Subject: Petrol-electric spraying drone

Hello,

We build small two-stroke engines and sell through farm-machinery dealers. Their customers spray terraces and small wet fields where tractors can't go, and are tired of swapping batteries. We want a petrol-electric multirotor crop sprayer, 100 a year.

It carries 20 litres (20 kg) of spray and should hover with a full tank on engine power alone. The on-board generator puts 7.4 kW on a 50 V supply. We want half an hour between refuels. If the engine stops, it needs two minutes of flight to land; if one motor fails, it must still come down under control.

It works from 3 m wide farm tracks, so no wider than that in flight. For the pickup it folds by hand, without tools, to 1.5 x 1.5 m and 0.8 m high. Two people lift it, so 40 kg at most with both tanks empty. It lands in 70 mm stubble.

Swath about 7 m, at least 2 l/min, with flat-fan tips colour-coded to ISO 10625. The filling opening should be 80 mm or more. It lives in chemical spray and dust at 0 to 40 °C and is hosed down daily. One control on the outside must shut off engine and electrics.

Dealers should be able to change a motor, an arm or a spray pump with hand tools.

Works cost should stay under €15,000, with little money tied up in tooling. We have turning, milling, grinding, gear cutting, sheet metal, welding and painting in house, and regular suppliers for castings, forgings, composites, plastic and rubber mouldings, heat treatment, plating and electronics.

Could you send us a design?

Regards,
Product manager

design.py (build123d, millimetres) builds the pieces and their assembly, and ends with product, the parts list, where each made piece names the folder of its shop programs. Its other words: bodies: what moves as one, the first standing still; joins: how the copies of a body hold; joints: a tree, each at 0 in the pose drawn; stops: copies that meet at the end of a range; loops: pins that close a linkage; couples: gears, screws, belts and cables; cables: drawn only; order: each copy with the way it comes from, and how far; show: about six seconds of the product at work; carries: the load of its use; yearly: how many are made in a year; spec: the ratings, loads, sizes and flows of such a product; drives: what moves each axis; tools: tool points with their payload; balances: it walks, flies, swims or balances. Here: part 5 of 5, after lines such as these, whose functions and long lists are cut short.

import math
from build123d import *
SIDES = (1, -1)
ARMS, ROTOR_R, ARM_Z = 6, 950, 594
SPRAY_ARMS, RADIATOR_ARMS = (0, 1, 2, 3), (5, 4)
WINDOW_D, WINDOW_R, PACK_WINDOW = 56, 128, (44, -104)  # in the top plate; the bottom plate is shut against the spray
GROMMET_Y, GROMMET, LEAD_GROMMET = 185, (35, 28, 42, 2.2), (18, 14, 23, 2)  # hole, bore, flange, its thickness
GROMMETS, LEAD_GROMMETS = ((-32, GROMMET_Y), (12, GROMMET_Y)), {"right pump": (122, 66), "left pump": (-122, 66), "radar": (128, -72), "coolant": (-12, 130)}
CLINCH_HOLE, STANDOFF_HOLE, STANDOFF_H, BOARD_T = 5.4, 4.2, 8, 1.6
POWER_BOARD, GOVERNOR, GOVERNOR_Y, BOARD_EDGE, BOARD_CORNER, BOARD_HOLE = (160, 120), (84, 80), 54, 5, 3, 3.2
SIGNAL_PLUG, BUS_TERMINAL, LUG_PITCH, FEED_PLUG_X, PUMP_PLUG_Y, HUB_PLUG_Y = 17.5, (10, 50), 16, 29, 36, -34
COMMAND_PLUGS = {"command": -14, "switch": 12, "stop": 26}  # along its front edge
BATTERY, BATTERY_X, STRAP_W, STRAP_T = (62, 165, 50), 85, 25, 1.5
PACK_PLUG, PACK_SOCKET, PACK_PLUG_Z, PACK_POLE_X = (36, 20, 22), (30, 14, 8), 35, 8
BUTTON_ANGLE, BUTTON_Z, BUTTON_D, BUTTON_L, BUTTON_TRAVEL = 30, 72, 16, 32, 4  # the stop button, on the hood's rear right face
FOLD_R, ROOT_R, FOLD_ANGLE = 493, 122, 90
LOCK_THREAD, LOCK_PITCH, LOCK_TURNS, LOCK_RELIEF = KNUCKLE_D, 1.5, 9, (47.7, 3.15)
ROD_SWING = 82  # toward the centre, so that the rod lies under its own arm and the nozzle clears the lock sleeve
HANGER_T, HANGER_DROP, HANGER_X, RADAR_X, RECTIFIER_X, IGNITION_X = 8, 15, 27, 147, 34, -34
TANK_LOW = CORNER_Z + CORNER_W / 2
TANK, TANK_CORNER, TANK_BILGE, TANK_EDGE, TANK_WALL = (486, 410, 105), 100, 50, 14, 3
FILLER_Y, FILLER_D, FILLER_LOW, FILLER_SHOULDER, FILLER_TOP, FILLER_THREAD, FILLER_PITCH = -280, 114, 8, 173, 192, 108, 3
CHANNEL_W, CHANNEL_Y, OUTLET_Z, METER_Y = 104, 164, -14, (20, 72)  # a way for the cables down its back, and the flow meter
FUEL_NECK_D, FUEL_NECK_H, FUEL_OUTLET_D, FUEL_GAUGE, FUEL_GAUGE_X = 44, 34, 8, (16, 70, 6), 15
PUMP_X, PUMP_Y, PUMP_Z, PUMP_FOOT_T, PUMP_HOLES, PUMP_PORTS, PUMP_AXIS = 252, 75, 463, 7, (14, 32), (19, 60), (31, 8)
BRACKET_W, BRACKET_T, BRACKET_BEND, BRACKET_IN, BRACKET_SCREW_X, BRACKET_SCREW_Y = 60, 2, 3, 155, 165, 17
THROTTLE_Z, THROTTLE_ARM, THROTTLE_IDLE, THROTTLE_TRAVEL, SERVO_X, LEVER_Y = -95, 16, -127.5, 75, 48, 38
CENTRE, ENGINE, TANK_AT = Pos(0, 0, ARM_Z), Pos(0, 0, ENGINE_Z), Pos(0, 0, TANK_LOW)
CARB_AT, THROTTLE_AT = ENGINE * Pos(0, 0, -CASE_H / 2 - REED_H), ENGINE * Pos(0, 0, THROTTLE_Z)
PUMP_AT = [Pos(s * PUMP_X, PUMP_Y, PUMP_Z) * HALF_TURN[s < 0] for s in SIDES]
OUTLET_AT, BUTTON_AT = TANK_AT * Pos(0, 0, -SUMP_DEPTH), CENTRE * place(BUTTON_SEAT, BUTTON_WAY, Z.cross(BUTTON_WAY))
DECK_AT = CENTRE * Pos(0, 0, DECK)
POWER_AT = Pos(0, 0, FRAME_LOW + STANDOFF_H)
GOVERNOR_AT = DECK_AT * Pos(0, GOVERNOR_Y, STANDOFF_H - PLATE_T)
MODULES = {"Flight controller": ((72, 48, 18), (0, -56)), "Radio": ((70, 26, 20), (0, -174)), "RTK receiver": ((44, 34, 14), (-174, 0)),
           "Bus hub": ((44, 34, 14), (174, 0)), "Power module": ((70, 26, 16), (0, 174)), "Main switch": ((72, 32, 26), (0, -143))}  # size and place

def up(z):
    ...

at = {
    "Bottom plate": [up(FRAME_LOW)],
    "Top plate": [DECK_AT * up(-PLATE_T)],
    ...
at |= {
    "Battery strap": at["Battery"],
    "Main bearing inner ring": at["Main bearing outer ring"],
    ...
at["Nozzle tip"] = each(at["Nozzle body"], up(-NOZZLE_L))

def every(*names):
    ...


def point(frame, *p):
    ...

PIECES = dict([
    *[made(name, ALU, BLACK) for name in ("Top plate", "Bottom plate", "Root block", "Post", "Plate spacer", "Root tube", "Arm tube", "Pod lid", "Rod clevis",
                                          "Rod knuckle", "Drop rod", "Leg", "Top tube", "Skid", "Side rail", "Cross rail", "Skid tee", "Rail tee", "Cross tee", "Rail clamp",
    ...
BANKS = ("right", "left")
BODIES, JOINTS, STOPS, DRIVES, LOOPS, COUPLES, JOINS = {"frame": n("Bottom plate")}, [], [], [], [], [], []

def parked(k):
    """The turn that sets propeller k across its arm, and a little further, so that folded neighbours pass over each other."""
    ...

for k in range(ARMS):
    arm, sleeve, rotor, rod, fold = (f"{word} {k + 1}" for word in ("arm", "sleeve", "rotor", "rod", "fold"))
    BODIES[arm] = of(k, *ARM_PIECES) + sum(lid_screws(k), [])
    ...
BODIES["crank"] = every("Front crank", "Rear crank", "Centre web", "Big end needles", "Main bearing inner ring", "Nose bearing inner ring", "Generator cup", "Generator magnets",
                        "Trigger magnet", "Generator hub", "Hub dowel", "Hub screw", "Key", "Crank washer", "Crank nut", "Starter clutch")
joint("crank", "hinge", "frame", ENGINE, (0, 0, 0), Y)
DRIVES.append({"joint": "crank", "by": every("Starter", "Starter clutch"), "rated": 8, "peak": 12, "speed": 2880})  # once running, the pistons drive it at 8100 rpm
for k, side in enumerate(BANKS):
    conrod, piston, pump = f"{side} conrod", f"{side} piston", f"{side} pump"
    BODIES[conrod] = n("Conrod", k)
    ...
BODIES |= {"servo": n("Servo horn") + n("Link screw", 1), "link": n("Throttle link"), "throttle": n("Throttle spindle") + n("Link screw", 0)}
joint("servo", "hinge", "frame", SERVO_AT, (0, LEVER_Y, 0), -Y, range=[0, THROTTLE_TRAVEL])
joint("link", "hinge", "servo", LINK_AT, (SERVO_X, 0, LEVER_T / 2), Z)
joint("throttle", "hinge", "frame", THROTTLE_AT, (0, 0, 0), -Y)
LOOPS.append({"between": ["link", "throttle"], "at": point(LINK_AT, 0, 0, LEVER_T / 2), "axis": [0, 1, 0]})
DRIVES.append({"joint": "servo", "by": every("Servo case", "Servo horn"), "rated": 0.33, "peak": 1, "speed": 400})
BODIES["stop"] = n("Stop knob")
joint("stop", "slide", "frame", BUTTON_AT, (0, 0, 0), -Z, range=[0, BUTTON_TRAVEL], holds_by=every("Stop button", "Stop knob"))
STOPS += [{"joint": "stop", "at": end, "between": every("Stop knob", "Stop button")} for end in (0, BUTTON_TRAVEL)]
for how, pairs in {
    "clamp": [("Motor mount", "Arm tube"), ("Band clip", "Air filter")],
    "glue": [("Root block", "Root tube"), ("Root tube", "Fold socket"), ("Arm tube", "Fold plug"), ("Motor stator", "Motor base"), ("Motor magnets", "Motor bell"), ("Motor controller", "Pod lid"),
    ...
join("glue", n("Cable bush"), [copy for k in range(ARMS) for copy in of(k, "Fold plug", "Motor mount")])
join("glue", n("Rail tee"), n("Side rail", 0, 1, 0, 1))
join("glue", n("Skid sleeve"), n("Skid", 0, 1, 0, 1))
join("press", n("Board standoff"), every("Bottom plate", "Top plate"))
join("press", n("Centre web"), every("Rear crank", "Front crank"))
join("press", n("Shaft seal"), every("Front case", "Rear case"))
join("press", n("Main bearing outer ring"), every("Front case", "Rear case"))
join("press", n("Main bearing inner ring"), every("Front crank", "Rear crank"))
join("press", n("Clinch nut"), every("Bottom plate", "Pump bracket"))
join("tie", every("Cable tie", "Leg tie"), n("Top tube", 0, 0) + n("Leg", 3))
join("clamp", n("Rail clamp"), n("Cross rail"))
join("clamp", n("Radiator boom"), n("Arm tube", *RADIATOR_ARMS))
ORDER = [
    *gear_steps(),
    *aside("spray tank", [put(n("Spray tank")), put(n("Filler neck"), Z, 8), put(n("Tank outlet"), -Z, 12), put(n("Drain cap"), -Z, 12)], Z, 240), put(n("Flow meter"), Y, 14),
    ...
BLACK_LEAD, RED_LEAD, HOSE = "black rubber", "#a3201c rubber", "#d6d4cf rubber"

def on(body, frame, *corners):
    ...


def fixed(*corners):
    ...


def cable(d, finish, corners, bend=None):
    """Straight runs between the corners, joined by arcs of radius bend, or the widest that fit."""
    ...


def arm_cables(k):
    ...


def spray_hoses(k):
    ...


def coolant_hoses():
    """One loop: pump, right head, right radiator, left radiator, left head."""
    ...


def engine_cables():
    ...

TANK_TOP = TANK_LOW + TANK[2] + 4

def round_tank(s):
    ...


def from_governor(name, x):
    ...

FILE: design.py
def deck_cables():
    w, length = (size / 2 for size in POWER_BOARD)
    board = lambda *corners: on("frame", POWER_AT * up(BOARD_T + 3), *corners)
    deck = lambda *corners: on("frame", DECK_AT, *corners)
    (switch_w, switch_l, _), (_, switch_y) = MODULES["Main switch"]
    plugs, governor = -BATTERY[1] / 2 - PACK_PLUG[2], lambda name: on("frame", GOVERNOR_AT, (COMMAND_PLUGS[name], -GOVERNOR[1] / 2, BOARD_T + 2.4))
    yield cable(9, BLACK_LEAD, deck(*[(s * (BATTERY_X - PACK_POLE_X), y, PACK_PLUG_Z) for s in SIDES for y in (plugs, plugs - 28)[::s]]))  # from pack to pack
    for k, (s, finish) in enumerate(zip(SIDES, (RED_LEAD, BLACK_LEAD))):
        x = s * BUS_TERMINAL[0]
        yield cable(9, finish, deck((-s * (BATTERY_X + PACK_POLE_X), plugs, PACK_PLUG_Z), (-s * (BATTERY_X + PACK_POLE_X), switch_y - 5, 22), (-s * switch_w / 2, switch_y - 5, 16)))
        yield cable(9, finish, deck((-x, switch_y + switch_l / 2, 14), (-x, -100 - 5 * s, 14)) + board((x, -86 - 5 * s, 5), (x, -BUS_TERMINAL[1], 5)))
        motor, (x, y) = (PUMP_AT[k] * Pos(PUMP_AXIS[0], 30, PUMP_AXIS[1] + 25)).position, LEAD_GROMMETS[f"{BANKS[k]} pump"]
        beside = PUMP_Y + s * (BRACKET_W / 2 + 6)
        yield cable(4, BLACK_LEAD, board((s * w, PUMP_PLUG_Y, 0), (s * 96, PUMP_PLUG_Y, 0), (x - 4 * s, y - 2, 5)) + fixed((x + s, y + 1, TANK_TOP - 4), (s * 142, y + 4, TANK_TOP - 4), (s * 190, beside, TANK_TOP + 1),
                    (motor.X, beside, TANK_TOP), motor), 12.5)
    yield cable(5, BLACK_LEAD, board((-FEED_PLUG_X, length, 0), (-FEED_PLUG_X, 90, 0), (-23, WINDOW_R + 2, 8)) + from_governor("feed", -23)[::-1])
    yield cable(4, BLACK_LEAD, board((FEED_PLUG_X, length, 0), (FEED_PLUG_X, 100, 0), (23, WINDOW_R, 0)) + deck((23, WINDOW_R, 8), (23, 161, 8)), 12.5)
    yield cable(3, BLACK_LEAD, board((w, HUB_PLUG_Y, 0), (96, HUB_PLUG_Y, 0), (124, -52, 6)) + deck((126, -52, 8), (160, -40, 8), (160, -17, 8)))
    yield cable(4, BLACK_LEAD, deck((-25, 161, 8), (-32, 145, 8), (-47, 108, 8), (-47, -16, 8), (-25, -16, 8), (-25, -32, 8)))
    yield cable(3, BLACK_LEAD, deck((-32, -80, 4), (-32, -104, 4), (-46, -122, 7), (-46, -174, 7), (-35, -174, 7)))
    for s in SIDES:  # to the bus hub and to the RTK receiver
        yield cable(3, BLACK_LEAD, deck((s * 24, -80, 9), (s * 24, -96, 9), (s * 140, -96, 9), (s * 180, -50, 9), (s * 180, -17, 9)))
    yield cable(3, BLACK_LEAD, deck((-170, 17, 8), (-170, 55, 8), (-130, 98, 8), (-62, 98, 14), (-47, 80, 16), (-47, 8, 16), (-4, 0, 16)))
    yield cable(3, BLACK_LEAD, deck((COMMAND_PLUGS["command"], -32, 10)) + governor("command"))
    yield cable(3, BLACK_LEAD, governor("switch") + deck((COMMAND_PLUGS["switch"], -20, 10), (45, -20, 10), (45, -100, 16), (28, -112, 16), (28, switch_y + switch_l / 2, 16)))
    yield cable(3, BLACK_LEAD, governor("stop") + deck((COMMAND_PLUGS["stop"], 0, 10), (48, 0, 10), (48, 100, 16), (112, 104, 40)) + on("frame", BUTTON_AT, (0, 0, -BUTTON_L - 14), (0, 0, -BUTTON_L)))
    x, y = LEAD_GROMMETS["radar"]
    yield cable(4, BLACK_LEAD, deck((170, -17, 8), (170, -58, 8), (x, y + 2, 8)) + fixed((x, y + 2, TANK_TOP), (112, -158, TANK_TOP), *round_tank(1), (180, -146, 440), (186, -142, 395),
                (215, -140, 330), (250, -106, 215), (225, -98, 134), (RADAR_X + 42, -98, 134)), 12.5)
    gauge, meter = at["Fuel gauge"][0] * Pos(0, 0, FUEL_GAUGE[2]), at["Flow meter"][0] * Pos(0, 50, 12)
    sensors = (fixed((9, GROMMET_Y + 10, 372), (0, 50, 378), meter.position), fixed((FUEL_GAUGE_X, GROMMET_Y + 10, gauge.position.Z), gauge.position))
    for k, end in enumerate(sensors):
        yield cable(3, BLACK_LEAD, deck((166 + 6 * k, 17, 8), (166 + 6 * k, 55, 8), (124 + 4 * k, 104 + 4 * k, 8), (60, 140 + 5 * k, 14), (9 + 5 * k, 142 + 5 * k, 14), (9 + 5 * k, 142 + 5 * k, -13),
                                        (9 + 6 * k, GROMMET_Y + 10, -13)) + end, 10)


FUEL_HOSE = cable(7, "#c9b23a rubber", on("frame", at["Fuel outlet"][0], (0, 0, -14), (0, 0, -70)) + fixed((-50, 150, 189), (-52, 45, 189)) + on("frame", CARB_AT, (-84, 31, -32), (-74, 0, -38), (-38, 0, -38)))
CABLES = [*[c for k in range(ARMS) for c in arm_cables(k)], *engine_cables(), *deck_cables(), *spray_hoses(0), *spray_hoses(1), *coolant_hoses(), FUEL_HOSE]


TANK_HEAD = 0.03  # bar: the tank is vented, and holds 0.3 m of liquid


def spin(turns):
    return {f"rotor {k + 1}": parked(k) + 360 * turns * (-1) ** k for k in range(ARMS)}


def on_arms(name, value, arms=range(ARMS)):
    return {name.format(k + 1): value for k in arms}


def running(turns):
    return {"crank": 720 * turns, "right pump": 360 * turns, "left pump": 360 * turns}


product = {
    "name": "Petrol-electric crop sprayer, six rotors",
    "yearly": 100,
    "pieces": PIECES,
    "bodies": BODIES,
    "joins": JOINS,
    "joints": JOINTS,
    "stops": STOPS,
    "loops": LOOPS,
    "couples": COUPLES,
    "drives": DRIVES,
    "tools": [{"on": "Spray tank-1", "at": [0, 0, TANK_LOW + TANK[2] / 2], "payload_kg": 20}],
    "balances": True,
    "carries": [{"on": ["Spray tank-1"], "newtons": 200}],
    "cables": CABLES,
    "order": ORDER,
    "show": [
        {"move": {"servo": THROTTLE_TRAVEL, "crank": 720}, "seconds": 0.8},
        {"move": spin(4) | running(4), "seconds": 3, "steady": True},
        {"move": {"servo": 0, "stop": BUTTON_TRAVEL} | on_arms("sleeve {}.turn", 360 * LOCK_TURNS) | on_arms("rod {}", ROD_SWING, SPRAY_ARMS), "seconds": 1},
        {"move": on_arms("fold {}", FOLD_ANGLE), "seconds": 1.4},
    ],
    "spec": {
        "grams": 30400,
        "volts": 50,
        "watts": 7400,
        "flows": [{"of": "water", "bar": TANK_HEAD, "in": point(TANK_AT, 0, FILLER_Y, FILLER_TOP - 5), "out": point(at["Flow meter"][0], 24, METER_Y[1], 0), "bore": 6}],  # on through hoses, pumps and nozzles at 3 bar
        "hot": {copy: 250 for copy in every("Silencer", "Silencer lid")},  # in the rotors' downwash
        "loads": [{"in": copy, "bar": TANK_HEAD} for copy in every("Spray tank", "Filler cap")],
    },
}
